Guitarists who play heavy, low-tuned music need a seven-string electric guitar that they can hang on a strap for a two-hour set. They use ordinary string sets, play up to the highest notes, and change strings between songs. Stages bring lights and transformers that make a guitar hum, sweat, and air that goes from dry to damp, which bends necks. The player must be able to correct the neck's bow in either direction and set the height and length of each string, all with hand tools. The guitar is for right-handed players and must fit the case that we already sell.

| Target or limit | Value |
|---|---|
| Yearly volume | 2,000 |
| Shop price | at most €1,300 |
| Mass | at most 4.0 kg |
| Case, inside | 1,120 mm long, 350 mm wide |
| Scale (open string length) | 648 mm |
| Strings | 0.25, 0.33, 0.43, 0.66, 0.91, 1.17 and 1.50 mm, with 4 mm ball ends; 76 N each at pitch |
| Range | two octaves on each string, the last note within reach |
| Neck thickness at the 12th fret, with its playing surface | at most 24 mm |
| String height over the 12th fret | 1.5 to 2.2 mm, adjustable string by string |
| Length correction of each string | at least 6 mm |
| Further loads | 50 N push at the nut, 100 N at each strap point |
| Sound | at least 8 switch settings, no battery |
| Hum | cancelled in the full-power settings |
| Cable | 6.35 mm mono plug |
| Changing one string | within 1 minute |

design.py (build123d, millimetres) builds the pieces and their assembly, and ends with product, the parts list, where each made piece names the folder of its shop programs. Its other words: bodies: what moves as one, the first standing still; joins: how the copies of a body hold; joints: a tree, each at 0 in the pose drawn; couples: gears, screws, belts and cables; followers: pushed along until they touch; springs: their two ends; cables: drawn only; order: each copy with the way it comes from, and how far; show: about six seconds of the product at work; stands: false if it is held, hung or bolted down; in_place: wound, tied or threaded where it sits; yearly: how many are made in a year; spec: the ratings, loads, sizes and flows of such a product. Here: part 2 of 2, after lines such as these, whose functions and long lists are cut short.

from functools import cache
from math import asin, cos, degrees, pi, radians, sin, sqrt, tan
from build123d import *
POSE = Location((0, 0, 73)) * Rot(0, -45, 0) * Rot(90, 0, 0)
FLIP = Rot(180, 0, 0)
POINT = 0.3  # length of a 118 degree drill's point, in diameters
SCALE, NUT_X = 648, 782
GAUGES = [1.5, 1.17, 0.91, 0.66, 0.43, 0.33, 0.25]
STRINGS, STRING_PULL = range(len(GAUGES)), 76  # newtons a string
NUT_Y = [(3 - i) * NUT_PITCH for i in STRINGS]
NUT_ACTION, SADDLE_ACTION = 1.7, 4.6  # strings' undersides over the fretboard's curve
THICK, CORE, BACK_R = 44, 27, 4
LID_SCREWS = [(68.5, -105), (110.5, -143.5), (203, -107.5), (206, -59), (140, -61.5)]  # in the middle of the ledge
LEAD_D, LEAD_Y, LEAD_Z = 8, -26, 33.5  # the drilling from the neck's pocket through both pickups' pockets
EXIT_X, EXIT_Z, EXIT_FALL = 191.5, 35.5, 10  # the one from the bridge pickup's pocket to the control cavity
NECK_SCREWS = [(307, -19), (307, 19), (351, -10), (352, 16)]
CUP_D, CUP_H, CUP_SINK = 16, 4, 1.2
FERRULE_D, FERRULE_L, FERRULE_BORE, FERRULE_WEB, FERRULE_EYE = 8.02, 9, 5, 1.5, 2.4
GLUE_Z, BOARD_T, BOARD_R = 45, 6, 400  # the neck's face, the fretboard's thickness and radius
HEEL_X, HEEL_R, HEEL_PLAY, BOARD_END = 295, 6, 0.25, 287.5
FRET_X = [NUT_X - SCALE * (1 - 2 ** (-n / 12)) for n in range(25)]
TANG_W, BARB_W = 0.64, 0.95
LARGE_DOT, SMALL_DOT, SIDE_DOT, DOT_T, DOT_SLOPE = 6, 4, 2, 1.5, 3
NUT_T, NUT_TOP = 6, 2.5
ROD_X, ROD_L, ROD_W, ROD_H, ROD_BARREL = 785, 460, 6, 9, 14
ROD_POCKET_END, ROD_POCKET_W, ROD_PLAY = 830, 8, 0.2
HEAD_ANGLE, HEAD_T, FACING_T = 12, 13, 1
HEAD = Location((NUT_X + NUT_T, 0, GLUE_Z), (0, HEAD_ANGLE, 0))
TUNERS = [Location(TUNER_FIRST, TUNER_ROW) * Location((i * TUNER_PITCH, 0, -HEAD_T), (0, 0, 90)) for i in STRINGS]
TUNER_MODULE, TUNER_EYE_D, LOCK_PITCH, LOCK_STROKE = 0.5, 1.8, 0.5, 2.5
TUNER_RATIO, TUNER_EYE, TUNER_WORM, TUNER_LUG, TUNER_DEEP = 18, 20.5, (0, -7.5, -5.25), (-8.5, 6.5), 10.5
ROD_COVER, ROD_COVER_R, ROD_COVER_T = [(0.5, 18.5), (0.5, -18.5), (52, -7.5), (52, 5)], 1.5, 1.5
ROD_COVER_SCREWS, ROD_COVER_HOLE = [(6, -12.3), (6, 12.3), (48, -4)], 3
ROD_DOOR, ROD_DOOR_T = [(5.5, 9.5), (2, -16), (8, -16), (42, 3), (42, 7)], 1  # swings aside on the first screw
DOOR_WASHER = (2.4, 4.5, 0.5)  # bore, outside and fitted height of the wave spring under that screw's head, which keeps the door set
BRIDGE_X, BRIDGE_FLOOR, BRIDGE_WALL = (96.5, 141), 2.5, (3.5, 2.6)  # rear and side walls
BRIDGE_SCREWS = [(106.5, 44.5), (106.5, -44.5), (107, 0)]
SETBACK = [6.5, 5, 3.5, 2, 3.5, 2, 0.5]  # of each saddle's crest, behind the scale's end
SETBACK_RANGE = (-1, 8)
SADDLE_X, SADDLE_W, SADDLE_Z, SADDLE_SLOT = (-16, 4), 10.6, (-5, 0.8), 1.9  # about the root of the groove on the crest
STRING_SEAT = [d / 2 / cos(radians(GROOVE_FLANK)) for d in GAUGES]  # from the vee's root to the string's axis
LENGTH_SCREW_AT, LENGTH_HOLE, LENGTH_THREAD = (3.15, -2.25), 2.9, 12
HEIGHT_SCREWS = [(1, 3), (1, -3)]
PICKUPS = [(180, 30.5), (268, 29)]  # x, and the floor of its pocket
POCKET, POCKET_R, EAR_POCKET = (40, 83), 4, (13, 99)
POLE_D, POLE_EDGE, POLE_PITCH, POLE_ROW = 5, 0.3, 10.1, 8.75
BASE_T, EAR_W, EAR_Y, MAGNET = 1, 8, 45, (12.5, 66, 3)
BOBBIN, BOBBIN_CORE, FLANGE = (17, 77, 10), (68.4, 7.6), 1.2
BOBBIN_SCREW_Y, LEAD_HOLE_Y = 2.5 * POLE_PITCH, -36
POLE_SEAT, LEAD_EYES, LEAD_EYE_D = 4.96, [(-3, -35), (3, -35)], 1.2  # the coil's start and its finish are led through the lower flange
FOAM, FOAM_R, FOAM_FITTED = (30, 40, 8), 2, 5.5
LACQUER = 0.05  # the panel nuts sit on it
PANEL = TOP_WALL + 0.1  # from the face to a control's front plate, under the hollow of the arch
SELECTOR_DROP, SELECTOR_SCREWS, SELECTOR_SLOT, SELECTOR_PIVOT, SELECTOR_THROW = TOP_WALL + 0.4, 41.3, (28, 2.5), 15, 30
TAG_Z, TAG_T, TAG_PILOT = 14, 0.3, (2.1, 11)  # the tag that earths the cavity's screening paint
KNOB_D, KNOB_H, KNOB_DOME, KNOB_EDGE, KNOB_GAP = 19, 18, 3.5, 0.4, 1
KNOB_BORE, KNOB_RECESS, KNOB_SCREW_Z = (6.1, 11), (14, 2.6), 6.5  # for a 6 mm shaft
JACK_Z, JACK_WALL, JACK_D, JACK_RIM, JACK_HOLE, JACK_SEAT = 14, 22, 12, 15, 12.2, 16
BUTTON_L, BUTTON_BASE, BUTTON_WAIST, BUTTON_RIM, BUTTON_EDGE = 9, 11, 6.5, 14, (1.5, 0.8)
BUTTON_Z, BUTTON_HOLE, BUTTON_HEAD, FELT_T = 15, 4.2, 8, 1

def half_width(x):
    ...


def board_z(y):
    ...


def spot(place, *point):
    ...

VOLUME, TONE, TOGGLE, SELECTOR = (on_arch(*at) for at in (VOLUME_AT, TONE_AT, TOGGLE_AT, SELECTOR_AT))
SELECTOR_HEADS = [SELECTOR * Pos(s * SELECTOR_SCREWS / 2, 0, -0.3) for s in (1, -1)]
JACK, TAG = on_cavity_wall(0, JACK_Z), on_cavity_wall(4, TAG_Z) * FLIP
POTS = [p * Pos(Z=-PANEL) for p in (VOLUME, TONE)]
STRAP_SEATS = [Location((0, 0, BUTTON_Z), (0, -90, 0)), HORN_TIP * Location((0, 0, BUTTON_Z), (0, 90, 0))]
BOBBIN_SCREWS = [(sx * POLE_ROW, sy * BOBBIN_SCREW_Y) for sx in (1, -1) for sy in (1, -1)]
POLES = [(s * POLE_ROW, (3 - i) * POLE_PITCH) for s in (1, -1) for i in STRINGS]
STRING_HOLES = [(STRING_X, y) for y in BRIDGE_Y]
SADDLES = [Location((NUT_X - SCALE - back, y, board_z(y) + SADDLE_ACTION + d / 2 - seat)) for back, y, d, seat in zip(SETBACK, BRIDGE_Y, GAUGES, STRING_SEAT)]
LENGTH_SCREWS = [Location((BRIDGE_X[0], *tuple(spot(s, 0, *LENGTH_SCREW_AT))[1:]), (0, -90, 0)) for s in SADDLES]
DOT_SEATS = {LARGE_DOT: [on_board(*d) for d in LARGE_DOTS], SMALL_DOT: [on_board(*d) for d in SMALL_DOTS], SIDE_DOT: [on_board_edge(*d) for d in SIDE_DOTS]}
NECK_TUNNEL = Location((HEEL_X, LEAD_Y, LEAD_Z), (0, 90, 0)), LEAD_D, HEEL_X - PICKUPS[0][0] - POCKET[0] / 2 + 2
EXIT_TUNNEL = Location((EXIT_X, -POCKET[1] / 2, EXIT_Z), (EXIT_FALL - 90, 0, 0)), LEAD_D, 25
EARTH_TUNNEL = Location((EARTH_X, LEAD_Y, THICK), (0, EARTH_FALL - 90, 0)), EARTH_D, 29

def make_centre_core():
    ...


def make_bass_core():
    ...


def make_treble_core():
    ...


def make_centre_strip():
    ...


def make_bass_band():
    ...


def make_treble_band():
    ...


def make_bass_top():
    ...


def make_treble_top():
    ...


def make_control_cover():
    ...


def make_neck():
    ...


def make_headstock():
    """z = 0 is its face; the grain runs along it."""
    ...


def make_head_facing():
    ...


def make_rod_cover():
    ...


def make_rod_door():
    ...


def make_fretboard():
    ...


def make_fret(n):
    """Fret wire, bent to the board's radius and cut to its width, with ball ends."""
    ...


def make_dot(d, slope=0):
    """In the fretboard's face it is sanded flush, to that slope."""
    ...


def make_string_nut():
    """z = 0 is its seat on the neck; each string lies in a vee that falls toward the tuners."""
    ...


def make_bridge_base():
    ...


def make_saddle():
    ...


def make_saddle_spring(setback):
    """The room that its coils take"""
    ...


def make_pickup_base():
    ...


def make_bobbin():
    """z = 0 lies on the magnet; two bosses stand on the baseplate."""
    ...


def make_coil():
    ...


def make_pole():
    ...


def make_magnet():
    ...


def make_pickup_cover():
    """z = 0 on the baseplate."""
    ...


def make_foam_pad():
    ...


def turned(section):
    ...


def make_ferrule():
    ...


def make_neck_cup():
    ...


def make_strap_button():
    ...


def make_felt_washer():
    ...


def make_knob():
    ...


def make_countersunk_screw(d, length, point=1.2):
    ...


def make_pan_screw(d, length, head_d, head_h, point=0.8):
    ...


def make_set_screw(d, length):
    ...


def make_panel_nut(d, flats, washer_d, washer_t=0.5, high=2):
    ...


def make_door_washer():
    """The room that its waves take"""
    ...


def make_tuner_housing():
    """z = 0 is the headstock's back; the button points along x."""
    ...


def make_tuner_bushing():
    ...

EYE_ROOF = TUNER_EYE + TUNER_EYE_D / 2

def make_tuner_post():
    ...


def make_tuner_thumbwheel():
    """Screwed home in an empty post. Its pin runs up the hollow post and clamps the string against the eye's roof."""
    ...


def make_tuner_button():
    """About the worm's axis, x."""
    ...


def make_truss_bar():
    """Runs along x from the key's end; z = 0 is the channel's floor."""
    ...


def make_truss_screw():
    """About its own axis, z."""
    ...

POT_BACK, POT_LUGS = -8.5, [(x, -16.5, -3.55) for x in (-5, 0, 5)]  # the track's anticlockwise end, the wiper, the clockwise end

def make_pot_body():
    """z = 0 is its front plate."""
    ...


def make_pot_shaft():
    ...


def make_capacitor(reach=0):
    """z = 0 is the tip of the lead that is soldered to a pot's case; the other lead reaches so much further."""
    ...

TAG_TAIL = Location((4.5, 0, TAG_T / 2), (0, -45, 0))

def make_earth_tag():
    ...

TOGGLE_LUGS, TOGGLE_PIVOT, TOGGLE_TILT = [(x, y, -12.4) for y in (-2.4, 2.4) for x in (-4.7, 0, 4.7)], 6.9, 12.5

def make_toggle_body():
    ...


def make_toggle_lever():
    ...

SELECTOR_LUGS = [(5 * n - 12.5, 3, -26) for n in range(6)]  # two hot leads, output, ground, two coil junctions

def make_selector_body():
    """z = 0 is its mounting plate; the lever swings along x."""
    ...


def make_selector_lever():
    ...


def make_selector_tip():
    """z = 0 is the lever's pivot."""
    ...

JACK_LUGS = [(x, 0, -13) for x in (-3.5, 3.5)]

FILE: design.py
def make_jack():
    """A barrel socket for a 6.35 mm mono plug; z = 0 is the cavity's wall."""
    with BuildPart() as jack:
        add(turned([(0, -10), (JACK_D / 2, -10), (JACK_D / 2, JACK_WALL - POINT * (JACK_SEAT - JACK_D)),
                    (JACK_RIM / 2, JACK_WALL - POINT * (JACK_SEAT - JACK_RIM)), (JACK_RIM / 2, JACK_WALL + 1.5),
                    (JACK_D / 2, JACK_WALL + 2.5), (3.2, JACK_WALL + 2.5), (3.2, -8.5), (0, -8.5)]))
        with Locations(*JACK_LUGS):
            Box(0.5, 2.5, 6)
    return jack.part


def make_ball_end():
    with BuildPart() as ball:
        Cylinder(2, 2.8, rotation=(90, 0, 0))
        Cylinder(0.9, 2.8, rotation=(90, 0, 0), mode=Mode.SUBTRACT)
    return ball.part

# ---- Where the pieces stand

ROD = Location((ROD_X, 0, GLUE_Z - ROD_H - ROD_PLAY), (0, 0, 180))
POSTS = [HEAD * t for t in TUNERS]
WORMS = [p * Pos(TUNER_WORM) for p in POSTS]
SEATS = [Pos(x, 0, floor + FOAM_FITTED) for x, floor in PICKUPS]
BOBBINS = [seat * Pos(s * POLE_ROW, 0, BASE_T + MAGNET[2]) for seat in SEATS for s in (1, -1)]
KNOBS = [p * Pos(Z=KNOB_GAP) for p in (VOLUME, TONE)]
MODE = TOGGLE * Pos(Z=-PANEL)
SWITCH = SELECTOR * Pos(Z=-SELECTOR_DROP)
LEVER = SWITCH * Pos(Z=-SELECTOR_PIVOT)
TONE_CAP, TAP_CAPS = POTS[1] * Pos(POT_LUGS[0][0], -4, POT_BACK), [POTS[0] * Location((x, 4, POT_BACK), (0, 0, 180)) for x in (-3, 3)]
ROD_LID = HEAD * Pos(Z=FACING_T + ROD_COVER_T)


def copies(piece, places):
    return [place * piece for place in places]


def fret(n):
    return Pos(FRET_X[n], 0, board_z(0)) * make_fret(n)


def springs(setback):
    return copies(make_saddle_spring(setback), [p * FLIP * Pos(Z=BRIDGE_WALL[0]) for p, s in zip(LENGTH_SCREWS, SETBACK) if s == setback])


if __name__ == "__main__":
    small_screw = make_pan_screw(2.2, 9.5, 4.2, 1.8)
    assembly = Compound(children=[
        make_centre_core(),  # Centre core-1
        make_bass_core(),  # Bass core-1
        make_treble_core(),  # Treble core-1
        make_centre_strip(),  # Centre strip-1
        make_bass_band(),  # Bass band-1
        make_treble_band(),  # Treble band-1
        make_bass_top(),  # Bass top-1
        make_treble_top(),  # Treble top-1
        make_control_cover(),  # Control cover-1
        *copies(make_countersunk_screw(2.5, 12), [Pos(p) * FLIP for p in LID_SCREWS]),  # Control cover screw
        *copies(make_ferrule(), [Pos(p) for p in STRING_HOLES]),  # Ferrule
        *copies(make_ball_end(), [Pos(*p, FERRULE_L - FERRULE_WEB - 2) for p in STRING_HOLES]),  # String ball end
        *copies(make_neck_cup(), [Pos(p) for p in NECK_SCREWS]),  # Neck cup
        *copies(make_countersunk_screw(4, 40), [Pos(*p, CUP_SINK) * FLIP for p in NECK_SCREWS]),  # Neck screw
        *copies(make_felt_washer(), STRAP_SEATS),  # Felt washer
        *copies(make_strap_button(), [p * Pos(Z=FELT_T) for p in STRAP_SEATS]),  # Strap button
        *copies(make_countersunk_screw(4, 35), [p * Pos(Z=FELT_T + BUTTON_L) for p in STRAP_SEATS]),  # Strap screw
        make_neck(),  # Neck-1
        HEAD * make_headstock(),  # Headstock-1
        ROD * make_truss_bar(),  # Truss rod bar-1
        ROD * Location((0, 0, 3), (0, 90, 0)) * make_truss_screw(),  # Truss rod screw-1
        make_fretboard(),  # Fretboard-1
        *copies(make_dot(LARGE_DOT, DOT_SLOPE), DOT_SEATS[LARGE_DOT]),  # Large dot
        *copies(make_dot(SMALL_DOT, DOT_SLOPE), DOT_SEATS[SMALL_DOT]),  # Small dot
        *copies(make_dot(SIDE_DOT), DOT_SEATS[SIDE_DOT]),  # Side dot
        fret(1),  # Fret 1-1
        fret(2),  # Fret 2-1
        fret(3),  # Fret 3-1
        fret(4),  # Fret 4-1
        fret(5),  # Fret 5-1
        fret(6),  # Fret 6-1
        fret(7),  # Fret 7-1
        fret(8),  # Fret 8-1
        fret(9),  # Fret 9-1
        fret(10),  # Fret 10-1
        fret(11),  # Fret 11-1
        fret(12),  # Fret 12-1
        fret(13),  # Fret 13-1
        fret(14),  # Fret 14-1
        fret(15),  # Fret 15-1
        fret(16),  # Fret 16-1
        fret(17),  # Fret 17-1
        fret(18),  # Fret 18-1
        fret(19),  # Fret 19-1
        fret(20),  # Fret 20-1
        fret(21),  # Fret 21-1
        fret(22),  # Fret 22-1
        fret(23),  # Fret 23-1
        fret(24),  # Fret 24-1
        Pos(NUT_X + NUT_T / 2, 0, GLUE_Z) * make_string_nut(),  # String nut-1
        HEAD * make_head_facing(),  # Head facing-1
        HEAD * Pos(Z=FACING_T) * make_rod_cover(),  # Rod cover-1
        ROD_LID * make_rod_door(),  # Rod door-1
        ROD_LID * Pos(*ROD_COVER_SCREWS[0], ROD_DOOR_T) * make_door_washer(),  # Door washer-1
        *copies(small_screw, [ROD_LID * Pos(*p, z) for p, z in zip(ROD_COVER_SCREWS, (ROD_DOOR_T + DOOR_WASHER[2], 0, 0))]),  # Rod cover screw
        *copies(make_tuner_housing(), POSTS),  # Tuner housing
        *copies(make_tuner_bushing(), POSTS),  # Tuner bushing
        *copies(make_tuner_post(), POSTS),  # Tuner post
        *copies(make_tuner_thumbwheel(), [p * Pos(Z=-d) for p, d in zip(POSTS, GAUGES)]),  # Tuner thumbwheel
        *copies(make_tuner_button(), WORMS),  # Tuner button
        *copies(small_screw, [p * Pos(*TUNER_LUG, -2.5) * FLIP for p in POSTS]),  # Tuner screw
        Pos(Z=THICK) * make_bridge_base(),  # Bridge base-1
        *copies(make_countersunk_screw(3, 20), [Pos(*p, THICK + BRIDGE_FLOOR) for p in BRIDGE_SCREWS]),  # Bridge screw
        *copies(make_saddle(), SADDLES),  # Saddle
        *copies(make_set_screw(3, 8), [Pos(*tuple(spot(s, *p))[:2], THICK + BRIDGE_FLOOR + 8) for s in SADDLES for p in HEIGHT_SCREWS]),  # Height screw
        *copies(make_pan_screw(2.5, 25, 5, 2.1, point=0.12), LENGTH_SCREWS),  # Length screw
        *springs(SETBACK[0]),  # Saddle spring A
        *springs(SETBACK[1]),  # Saddle spring B
        *springs(SETBACK[2]),  # Saddle spring C
        *springs(SETBACK[3]),  # Saddle spring D
        *springs(SETBACK[6]),  # Saddle spring E
        *copies(make_foam_pad(), SEATS),  # Foam pad
        *copies(make_pickup_base(), SEATS),  # Pickup base
        *copies(make_magnet(), [s * Pos(Z=BASE_T) for s in SEATS]),  # Magnet
        *copies(make_bobbin(), BOBBINS),  # Bobbin
        *copies(make_coil(), BOBBINS),  # Coil
        *copies(make_pole(), [s * Pos(*p, BASE_T) for s in SEATS for p in POLES]),  # Pole
        *copies(small_screw, [s * Pos(p) * FLIP for s in SEATS for p in BOBBIN_SCREWS]),  # Bobbin screw
        *copies(make_pickup_cover(), [s * Pos(Z=BASE_T) for s in SEATS]),  # Pickup cover
        *copies(make_pan_screw(2.9, 16, 5.5, 2.4), [s * Pos(0, y, BASE_T) for s in SEATS for y in (EAR_Y, -EAR_Y)]),  # Pickup screw
        *copies(make_pot_body(), POTS),  # Pot body
        *copies(make_pot_shaft(), POTS),  # Pot shaft
        *copies(make_panel_nut(7, 10, 11.6), [p * Pos(Z=LACQUER) for p in (VOLUME, TONE)]),  # Pot nut
        *copies(make_knob(), KNOBS),  # Knob
        *copies(make_set_screw(4, 6), [k * Location((-9, 0, KNOB_SCREW_Z), (0, -90, 0)) for k in KNOBS]),  # Knob screw
        TONE_CAP * make_capacitor(6),  # Tone capacitor-1
        *copies(make_capacitor(), TAP_CAPS),  # Tap capacitor
        TAG * make_earth_tag(),  # Earth tag-1
        TAG * Pos(Z=TAG_T) * make_pan_screw(2.9, 9.5, 5.5, 2.4),  # Earth screw-1
        MODE * make_toggle_body(),  # Toggle body-1
        MODE * Location((0, 0, TOGGLE_PIVOT), (0, TOGGLE_TILT, 0)) * make_toggle_lever(),  # Toggle lever-1
        TOGGLE * Pos(Z=LACQUER) * make_panel_nut(6, 8, 11),  # Toggle nut-1
        SWITCH * make_selector_body(),  # Selector body-1
        LEVER * make_selector_lever(),  # Selector lever-1
        LEVER * make_selector_tip(),  # Selector tip-1
        *copies(make_countersunk_screw(3.5, 8, point=0.1), SELECTOR_HEADS),  # Selector screw
        JACK * make_jack(),  # Jack-1
        JACK * FLIP * make_panel_nut(JACK_D, 14, 17),  # Jack nut-1
    ]).locate(POSE)


# ---- The product

def at(place, *point):
    return list(spot(POSE * place, *point))


def way(place, *direction):
    return list(spot(POSE * place, *direction) - spot(POSE * place, 0, 0, 0))


def each(name, count):
    return [f"{name}-{n + 1}" for n in range(count)]


def made(name, material, finish):
    return {name: {"folder": name.lower().replace(" ", "_"), "material": material, "finish": finish}}


def bought(name, unit, material, finish, *threads):
    return {name: {"bought": unit, "material": material, "finish": finish} | ({"threads": list(threads)} if threads else {})}


def standard(name, size):
    return {name: {"bought": size, "finish": BLACK_METAL}}


def z_thread(male, d, pitch, start, end, x=0, y=0):
    return {"male": male, "d": d, "pitch": pitch, "from": [x, y, start], "to": [x, y, end]}

def hinge(name, on, place, axis, **more):
    return {"name": name, "type": "hinge", "on": on, "moves": name, "at": at(place, 0, 0, 0), "axis": way(place, *axis), **more}


def put(names, place=Pos(), direction=(0, 0, 1), travel=30):
    return {"put": [names] if isinstance(names, str) else names, "from": way(place, *direction), "travel": travel}


def cable(d, finish, points, last_on="frame"):
    """Runs straight between its points and turns short corners at them."""
    through = []
    for a, b in zip(points, points[1:]):
        heading = (b - a).normalized()
        corner = heading * min(1, (b - a).length / 4)
        through += [["frame", at(Pos(p), 0, 0, 0), way(Pos(), *heading)] for p in (a if a is points[0] else a + corner, b if b is points[-1] else b - corner)]
    through[-1][0] = last_on
    return {"d": d, "finish": finish, "through": through}


def string(i):
    """From its ball end through the body, over saddle and nut, into the post's eye."""
    r, nut = GAUGES[i] / 2, Pos(NUT_X, NUT_Y[i], board_z(NUT_Y[i]) + NUT_ACTION)
    points = [Vector(*STRING_HOLES[i], FERRULE_L - FERRULE_WEB - 1), Vector(*STRING_HOLES[i], THICK + BRIDGE_FLOOR), spot(SADDLES[i], -1.2 - r, 0, STRING_SEAT[i]),
              spot(nut, 1, 0, r), spot(nut, NUT_T, 0, r - 0.6), spot(POSTS[i], -2.4 - r, 0.5, EYE_ROOF - r), spot(POSTS[i], 0, 0, EYE_ROOF - r)]
    return cable(GAUGES[i], "nickel", points, f"post {i + 1}")


def wire(finish, *points):
    return cable(0.9, f"{finish} plastic", list(points))


def through(tunnel, offset, start=0):
    """A wire's way in and out of a drilling, so far off its axis."""
    mouth, _, length = tunnel
    return [spot(mouth, 0, 0, z) + offset for z in (-start, -length)]


GROUND = spot(POTS[0], 0, -4, POT_BACK)  # the volume pot's case


def pickup_wires(n):
    """A four-core lead and its screen: hot to the selector, the coils' junction to the toggle, the rest to ground.
    The coils are wound alike and joined finish to finish, so that hum cancels."""
    seat, hot, tap = SEATS[n], spot(SWITCH, *SELECTOR_LUGS[n]), spot(MODE, *TOGGLE_LUGS[1 + 3 * n])
    north, south = BOBBINS[2 * n:2 * n + 2]
    eyes = [north * Pos(eye) for eye in LEAD_EYES] + [south * Pos(eye) for eye in reversed(LEAD_EYES)] + [None]
    wires = []
    for k, (colour, eye, end) in enumerate(zip(("red", "black", "white", "green", "grey"), eyes, (hot, tap, tap, GROUND, GROUND))):
        d = (k - 2) * 0.9
        start = [spot(eye, 0, 0, FLANGE + 0.1), spot(eye, 0, 0, -1), spot(seat, d / 2, LEAD_HOLE_Y, 2.5), spot(seat, d / 2, LEAD_HOLE_Y, -1.5)] if eye else [spot(seat, 0, -33, 0)]
        between = through(NECK_TUNNEL, Vector(0, d, -1), HEEL_X - PICKUPS[1][0] + POCKET[0] / 2 - 4) if n else []
        mouth, out = through(EXIT_TUNNEL, Vector(d, 0, n - 2.2))
        wires.append(wire(colour, *start, *between, mouth + Vector(0, 5, 0), mouth, out, Vector(out.X, out.Y - 4, 8 + n), Vector(end.X, end.Y, 8 + n), end))
    return wires


def link(finish, start, end, z, *further):
    """A hook-up wire that lies in the back of the cavity."""
    return wire(finish, start, Vector(start.X, start.Y, z), Vector(end.X, end.Y, z), end, *further)


BLACK_METAL, STAIN = "blackened steel", "#2c2030 paint"
TUNER, POT = "locking guitar tuning machine 18:1, sealed, post 25", "guitar potentiometer 500k log, 16 mm case, M7 bush, 6 mm shaft"
TRUSS, MODE_SWITCH = "double-action truss rod, 460 long, for a 4 mm key", "miniature toggle switch DPDT on-on, M6 bush"
LEVER_SWITCH, SOCKET = "five-way guitar lever switch for two tapped humbuckers, with detents", "barrel jack socket 6.35 mm, mono, M12"
CORES, TOPS = ["Centre core-1", "Bass core-1", "Treble core-1"], ["Treble top-1", "Treble band-1", "Centre strip-1", "Bass band-1", "Bass top-1"]
FRETS = [f"Fret {n}-1" for n in range(1, 25)]
DOTS = list(zip(each("Large dot", 6) + each("Small dot", 6) + each("Side dot", 12), sum(DOT_SEATS.values(), [])))
SPRING_KINDS = dict(zip(dict.fromkeys(SETBACK), "ABCDE"))
SPRINGS = [f"Saddle spring {SPRING_KINDS[s]}-{SETBACK[:i + 1].count(s)}" for i, s in enumerate(SETBACK)]
SEVEN = range(1, len(STRINGS) + 1)
BACK, REAR = (0, 0, -1), (-1, 0, 0)

product = {
    "name": "Seven-string electric guitar",
    "yearly": 2000,
    "stands": False,
    "spec": {"grams": 3600, "work": [{"drive": "button 1", "by": "finger", "out": "post 1", "travel": 360 / TUNER_RATIO, "newtons": 3.2 * STRING_PULL}], "loads": [
        *[{"on": f"Tuner post-{n}", "newtons": STRING_PULL, "way": way(HEAD, -1, 0, 0), "at": at(POSTS[n - 1], 0, 0, TUNER_EYE)} for n in SEVEN],
        *[{"on": f"Ferrule-{n}", "newtons": STRING_PULL, "way": way(Pos(), 0, 0, 1), "at": at(Pos(STRING_HOLES[n - 1]), 0, 0, FERRULE_L)} for n in SEVEN],
        *[{"on": f"Strap button-{n}", "newtons": 100, "way": way(Pos(), 0, 1, 0), "at": at(seat, 0, 0, BUTTON_L / 2)} for n, seat in enumerate(STRAP_SEATS, 1)]]},
    "pieces": {
        **{k: v for name in CORES for k, v in made(name[:-2], "spruce", STAIN).items()},
        **made("Bass top", "maple", STAIN), **made("Treble top", "maple", STAIN),
        **made("Bass band", "rosewood", "rosewood"), **made("Treble band", "rosewood", "rosewood"),
        **made("Centre strip", "maple", "maple"),
        **made("Neck", "maple", "maple"), **made("Headstock", "maple", "maple"),
        **made("Head facing", "maple", STAIN),
        **made("Fretboard", "rosewood", "#2e2723 paint"),
        **made("String nut", "PPS-GF40", "#4a4a4c plastic"),
        **made("Rod cover", "ABS", "#2b2430 plastic"), **made("Rod door", "ABS", "#2b2430 plastic"), **made("Control cover", "ABS", "black plastic"),
        **made("Bridge base", "zinc", BLACK_METAL), **made("Saddle", "zinc", BLACK_METAL),
        **{k: v for kind in "ABCDE" for k, v in made(f"Saddle spring {kind}", "stainless spring steel 301", "stainless steel").items()},
        **made("Ferrule", "cold-heading steel C10C", BLACK_METAL), **made("Neck cup", "cold-heading steel C10C", BLACK_METAL),
        **made("Strap button", "brass C360", BLACK_METAL), **made("Felt washer", "felt", "black felt"), **made("Knob", "brass C360", BLACK_METAL),
        **made("Pickup base", "brass C260", BLACK_METAL), **made("Bobbin", "ABS", "black plastic"), **made("Pickup cover", "ABS", "#262728 plastic"),
        **made("Pole", "cold-heading steel C10C", BLACK_METAL), **made("Foam pad", "foam", "black foam"),
        **bought("Magnet", "ceramic bar magnet 66 x 12.5 x 3, poled across its width", "ferrite", "dark grey paint"),
        **bought("Coil", "enamelled copper wire 0.056 mm, 6000 turns, 6.6 kohm, ends soldered to leads and taped", "copper", "copper"),
        **{k: v for n in range(1, 25) for k, v in bought(f"Fret {n}", f"jumbo fret wire 2.8 x 1.3, {BARB_W} over its barbs, radius 400, cut to {2 * half_width(FRET_X[n]) - 0.4:.1f}",
                                                          "stainless steel", "stainless steel").items()},
        **bought("Large dot", "mother-of-pearl dot 6 x 1.5", "shell", "white plastic"),
        **bought("Small dot", "mother-of-pearl dot 4 x 1.5", "shell", "white plastic"),
        **bought("Side dot", "luminous side dot 2 x 1.5", "acrylic", "#dfe8cf plastic"),
        **bought("String ball end", "ball end of a guitar string", "brass", "brass"),
        **bought("Truss rod bar", TRUSS, "steel", "steel"),
        **bought("Truss rod screw", TRUSS, "steel", BLACK_METAL),
        **bought("Tuner housing", TUNER, "zinc alloy", BLACK_METAL, z_thread(False, 8, 0.75, 6, 0)),
        **bought("Tuner bushing", TUNER, "brass", BLACK_METAL, z_thread(True, 8, 0.75, 1.5, 14)),
        **bought("Tuner post", TUNER, "steel", BLACK_METAL, z_thread(False, 3, LOCK_PITCH, -7.9, 4)),
        **bought("Tuner thumbwheel", TUNER, "steel", BLACK_METAL, z_thread(True, 3, LOCK_PITCH, -8, 2)),
        **bought("Tuner button", TUNER, "zinc alloy", "#6b6461 steel"),
        **bought("Pot body", POT, "zinc steel", "zinc steel", z_thread(True, 7, 0.75, 1, 7)),
        **bought("Pot shaft", POT, "aluminium", "aluminium"),
        **bought("Pot nut", POT, "brass", "nickel", z_thread(False, 7, 0.75, 0, 2.5)),
        **bought("Toggle body", MODE_SWITCH, "brass", "nickel", z_thread(True, 6, 0.75, 0.5, 9)),
        **bought("Toggle lever", MODE_SWITCH, "brass", BLACK_METAL),
        **bought("Toggle nut", MODE_SWITCH, "brass", "nickel", z_thread(False, 6, 0.75, 0, 2.5)),
        **bought("Selector body", LEVER_SWITCH, "zinc steel", "zinc steel", *[z_thread(False, 3.5, 0.6, 0, -2.5, s * SELECTOR_SCREWS / 2) for s in (1, -1)]),
        **bought("Selector lever", LEVER_SWITCH, "steel", "nickel"),
        **bought("Selector tip", "push-on tip for a lever switch", "ABS", "black plastic"),
        **bought("Selector screw", "countersunk screw ISO 7046 M3.5x8", "steel", BLACK_METAL, z_thread(True, 3.5, 0.6, -1.75, -8)),
        **bought("Jack", SOCKET, "brass", BLACK_METAL, z_thread(True, JACK_D, 1, -10, JACK_WALL - 2)),
        **bought("Jack nut", SOCKET, "brass", "nickel", z_thread(False, JACK_D, 1, 0, 2.5)),
        **bought("Tone capacitor", "film capacitor 22 nF 100 V", "polyester", "orange plastic"),
        **bought("Tap capacitor", "film capacitor 47 nF 100 V", "polyester", "orange plastic"),
        **bought("Door washer", "wave spring washer 2.4 x 4.5 x 0.1, free height 0.9, 10 N at 0.5", "spring steel", BLACK_METAL),
        **bought("Earth tag", "solder tag M3, tail bent up 45 deg", "brass, tinned", "tinned"), **standard("Earth screw", "TAPPING 2.9x9.5"),
        **standard("Control cover screw", "WOOD 2.5x12"), **standard("Neck screw", "WOOD 4x40"), **standard("Strap screw", "WOOD 4x35"),
        **standard("Bridge screw", "WOOD 3x20"), **standard("Pickup screw", "TAPPING 2.9x16"), **standard("Bobbin screw", "TAPPING 2.2x9.5"),
        **standard("Rod cover screw", "TAPPING 2.2x9.5"), **standard("Tuner screw", "TAPPING 2.2x9.5"),
        **standard("Height screw", "ISO4026 M3x8"), **standard("Knob screw", "ISO4026 M4x6"), "Length screw": {"bought": "ISO7045 M2.5x25", "finish": "nickel"},
    },
    "bodies": {
        "frame": CORES,
        **{f"button {n}": [f"Tuner button-{n}"] for n in SEVEN},
        **{f"post {n}": [f"Tuner post-{n}"] for n in SEVEN},
        **{f"lock {n}": [f"Tuner thumbwheel-{n}"] for n in SEVEN},
        **{f"saddle {n}": [f"Saddle-{n}", f"Height screw-{2 * n - 1}", f"Height screw-{2 * n}"] for n in SEVEN},
        **{f"length {n}": [f"Length screw-{n}"] for n in SEVEN},
        **{name: [f"Pot shaft-{n}", f"Knob-{n}", f"Knob screw-{n}"] for n, name in ((1, "volume"), (2, "tone"))},
        "selector": ["Selector lever-1", "Selector tip-1"], "mode": ["Toggle lever-1"], "relief": ["Truss rod screw-1"], "door": ["Rod door-1"],
    },
    "joins": [
        *[[CORES[0], side, "glue"] for side in CORES[1:]], *[[a, b, "glue"] for a, b in zip(TOPS, TOPS[1:])], *[[top, CORES[0], "glue"] for top in TOPS],
        ["Bass top-1", "Bass core-1", "glue"], ["Treble top-1", "Treble core-1", "glue"],
        *[[f"Ferrule-{n}", CORES[0], "press"] for n in SEVEN],
        ["Fretboard-1", "Neck-1", "glue"], *[[piece, "Headstock-1", "glue"] for piece in ("Neck-1", "Fretboard-1", "Head facing-1", "String nut-1")],
        ["Truss rod bar-1", "Neck-1", "glue"],  # shut in by the fretboard, on dabs of silicone
        *[[piece, "Fretboard-1", how] for piece in FRETS for how in ("press", "glue")], *[[name, "Fretboard-1", "glue"] for name, _ in DOTS],
        *[[f"Pole-{n + 1}", f"Bobbin-{n // 7 + 1}", "press"] for n in range(28)],
        *[[f"Coil-{n}", f"Bobbin-{n}", "linked"] for n in range(1, 5)],
        *[[f"Pickup cover-{(n + 1) // 2}", f"Bobbin-{n}", "glue"] for n in range(1, 5)],  # potted in wax
        *[[f"Magnet-{n}", f"Pickup base-{n}", "glue"] for n in (1, 2)],  # trapped under the bobbins and potted in wax
        *[[f"Foam pad-{n}", f"Pickup base-{n}", "glue"] for n in (1, 2)],
        ["Tone capacitor-1", "Pot body-2", "solder"], *[[cap, "Pot body-1", "solder"] for cap in each("Tap capacitor", 2)],
        ["Selector tip-1", "Selector lever-1", "press"],
    ],
    "joints": [
        *[hinge(f"button {n}", "frame", WORMS[n - 1], (1, 0, 0), holds_by=[f"Tuner button-{n}", f"Tuner housing-{n}"]) for n in SEVEN],
        *[hinge(f"post {n}", "frame", POSTS[n - 1], (0, 0, 1), holds_by=[f"Tuner post-{n}", f"Tuner housing-{n}"]) for n in SEVEN],
        *[hinge(f"lock {n}", f"post {n}", POSTS[n - 1], (0, 0, 1), type="screw", pitch=LOCK_PITCH,
                range=[(GAUGES[n - 1] - end) * 360 / LOCK_PITCH for end in (LOCK_STROKE, 0)]) for n in SEVEN],  # at 0 the pin is on its string
        *[hinge(f"saddle {n}", "frame", SADDLES[n - 1], REAR, type="slide", range=[s - SETBACK[n - 1] for s in SETBACK_RANGE]) for n in SEVEN],
        # A length screw can be let out further, until it leaves its saddle; its range here is the working one
        *[hinge(f"length {n}", f"saddle {n}", LENGTH_SCREWS[n - 1], BACK, type="screw", pitch=0.45,
                range=[(s - SETBACK[n - 1]) * 360 / 0.45 for s in SETBACK_RANGE]) for n in SEVEN],
        hinge("volume", "frame", POTS[0], BACK, range=[-300, 0], holds_by=["Pot shaft-1", "Pot body-1"]),
        hinge("tone", "frame", POTS[1], BACK, range=[-300, 0], holds_by=["Pot shaft-2", "Pot body-2"]),
        hinge("selector", "frame", LEVER, (0, 1, 0), range=[-SELECTOR_THROW, SELECTOR_THROW], holds_by=["Selector lever-1", "Selector body-1"]),
        hinge("mode", "frame", MODE * Pos(Z=TOGGLE_PIVOT), (0, -1, 0), range=[0, 2 * TOGGLE_TILT], holds_by=["Toggle lever-1", "Toggle body-1"]),
        hinge("door", "frame", ROD_LID * Pos(ROD_COVER_SCREWS[0]), BACK, range=[-12, 130], holds_by=["Door washer-1", "Rod door-1"]),
        hinge("relief", "frame", ROD * Pos(Z=3), (1, 0, 0), range=[-720, 720], holds_by=["Truss rod screw-1", "Truss rod bar-1"]),
    ],
    "couples": [
        *[{"follows": f"post {n}", "drive": f"button {n}", "ratio": -1 / TUNER_RATIO, "between": [f"Tuner post-{n}", f"Tuner button-{n}"]} for n in SEVEN],
    ],
    "followers": [{"joint": f"saddle {n}", "between": [f"Length screw-{n}", "Bridge base-1"], "toward": -1} for n in SEVEN],
    "springs": [{"copy": SPRINGS[i], "from": ["frame", at(LENGTH_SCREWS[i], 0, 0, -BRIDGE_WALL[0])],
                 "to": [f"saddle {i + 1}", at(SADDLES[i], SADDLE_X[0], *LENGTH_SCREW_AT)]} for i in STRINGS],
    # Each pickup's five wires run in one jacket
    "cables": [
        *[string(i) for i in STRINGS], *pickup_wires(0), *pickup_wires(1),
        link("white", spot(SWITCH, *SELECTOR_LUGS[2]), spot(POTS[0], *POT_LUGS[2]), 7),  # selector to volume
        link("white", spot(POTS[0], *POT_LUGS[2]), spot(POTS[1], *POT_LUGS[1]), 10),  # volume to tone
        link("red", spot(POTS[0], *POT_LUGS[1]), spot(JACK, *JACK_LUGS[0]), 6),  # wiper to tip
        link("black", spot(POTS[0], *POT_LUGS[0]), GROUND, 24),  # silent when turned anticlockwise
        link("black", spot(POTS[1], 3, 0, POT_BACK), GROUND, 13),  # the tone pot's case
        link("black", spot(JACK, *JACK_LUGS[1]), GROUND, 8),  # sleeve
        link("black", spot(SWITCH, *SELECTOR_LUGS[3]), GROUND, 5),
        *[link("yellow", spot(MODE, *TOGGLE_LUGS[1 + 3 * n]), spot(SWITCH, *SELECTOR_LUGS[4 + n]), 4 + 2 * n) for n in (0, 1)],  # single coils in positions 2 and 4
        # The tap mode: each pickup has a pole of the toggle and a capacitor of its own, so the two never meet ahead of the selector
        *[link("blue", spot(MODE, *TOGGLE_LUGS[3 * n]), spot(cap, 0, -17, -1), 14 + n, spot(cap, 0, -12.5, -1)) for n, cap in enumerate(TAP_CAPS)],
        link("black", spot(TAG * TAG_TAIL, 6, 0, 0), GROUND, 11),  # the screening paint, on which the toggle's case and the cover's painted side bear
        wire("black", *through(EARTH_TUNNEL, Vector()), Vector(EXIT_X, LEAD_Y - 6, LEAD_Z + 1), *through(EXIT_TUNNEL, Vector()), Vector(EXIT_X, -68, 12),
             Vector(GROUND.X, GROUND.Y, 12), GROUND),  # its bare end is trapped under the bridge
    ],
    # The body's eight boards, and the neck's two, are glued as plain blanks; they are then routed, drilled, sanded and lacquered as one
    "order": [
        {"put": CORES[:1]}, put(CORES[1], direction=(0, 1, 0)), put(CORES[2], direction=(0, -1, 0)), *[put(top) for top in TOPS],
        put(each("Ferrule", 7), direction=BACK),
        {"group": "rod", "steps": [{"put": ["Truss rod bar-1", "Truss rod screw-1"]}]},
        {"group": "neck", "steps": [
            {"put": ["Neck-1"]}, put("Headstock-1", HEAD), put("@rod"), put("Fretboard-1"), *[put(name, seat, travel=5) for name, seat in DOTS], put(FRETS),
            put("String nut-1"), put("Head facing-1", HEAD),
            *[put([f"Tuner {part}-{n}" for part in ("housing", "post", "button", "thumbwheel")], HEAD, BACK, 45) for n in SEVEN],
            put(each("Tuner bushing", 7), HEAD), put(each("Tuner screw", 7), HEAD, BACK), put("Rod cover-1", HEAD), put("Rod door-1", HEAD),
            put("Door washer-1", HEAD), put(each("Rod cover screw", 3), HEAD)]},
        put("@neck"), put(each("Neck cup", 4), direction=BACK), put(each("Neck screw", 4), direction=BACK, travel=50),
        put("Bridge base-1"), put(each("Bridge screw", 3)),
        *[step for n in SEVEN for step in (
            {"group": f"saddle {n}", "steps": [{"put": [f"Saddle-{n}"]}, put([f"Height screw-{2 * n - 1}", f"Height screw-{2 * n}"])]},
            put(f"@saddle {n}"), put(SPRINGS[n - 1]), put(f"Length screw-{n}", direction=REAR))],
        *[step for n in range(1, 5) for step in [{"group": f"coil {n}", "steps": [
            {"put": [f"Bobbin-{n}"]}, put(each("Pole", 28)[7 * n - 7:7 * n], direction=BACK), {"put": [f"Coil-{n}"], "in_place": "wound"}]}]],
        *[step for n in (1, 2) for step in (
            {"group": f"pickup {n}", "steps": [
                {"put": [f"Pickup base-{n}"]}, put(f"Magnet-{n}"), put(f"@coil {2 * n - 1}"), put(f"@coil {2 * n}"),
                put(each("Bobbin screw", 8)[4 * n - 4:4 * n], direction=BACK), put(f"Pickup cover-{n}"), put(f"Foam pad-{n}", direction=BACK)]},
            put(f"@pickup {n}"))],
        put(each("Pickup screw", 4)),
        put("Earth tag-1", TAG, travel=10), put("Earth screw-1", TAG, travel=15),
        put("Jack-1", JACK, travel=50), put("Jack nut-1", JACK, BACK, 18),
        *[step for n, pot in enumerate(POTS, 1) for step in (
            put([f"Pot body-{n}", f"Pot shaft-{n}"], pot, BACK, 60), put(f"Pot nut-{n}", pot), put(f"Knob-{n}", pot), put(f"Knob screw-{n}", pot, REAR, 10))],
        put(each("Tap capacitor", 2), POTS[0], BACK, 40), put("Tone capacitor-1", POTS[1], BACK, 40),
        {"put": ["Toggle body-1", "Toggle lever-1"], "path": [way(MODE, 0, 0, -9.5), way(MODE * Rot(0, TOGGLE_TILT, 0), 0, 0, -10), way(MODE, 0, 0, -30)]},
        put("Toggle nut-1", MODE),
        put(["Selector body-1", "Selector lever-1"], SWITCH, BACK, 60), put(each("Selector screw", 2), SWITCH), put("Selector tip-1", SWITCH),
        put("Control cover-1", direction=BACK), put(each("Control cover screw", len(LID_SCREWS)), direction=BACK),
        *[put(f"{name}-{n}", seat) for n, seat in enumerate(STRAP_SEATS, 1) for name in ("Felt washer", "Strap button", "Strap screw")],
        put(each("String ball end", 7), direction=BACK),
    ],
    "show": [
        {"move": {f"button {n}": 360 for n in SEVEN}, "seconds": 2},
        {"move": {"length 4": 2400, "selector": SELECTOR_THROW}, "seconds": 1},
        {"move": {"selector": -SELECTOR_THROW, "mode": 2 * TOGGLE_TILT}, "seconds": 1},
        {"move": {"volume": -300, "tone": -200}, "seconds": 1},
        {"move": {"volume": 0, "tone": 0, "selector": 0, "mode": 0}, "seconds": 1},
    ],
}
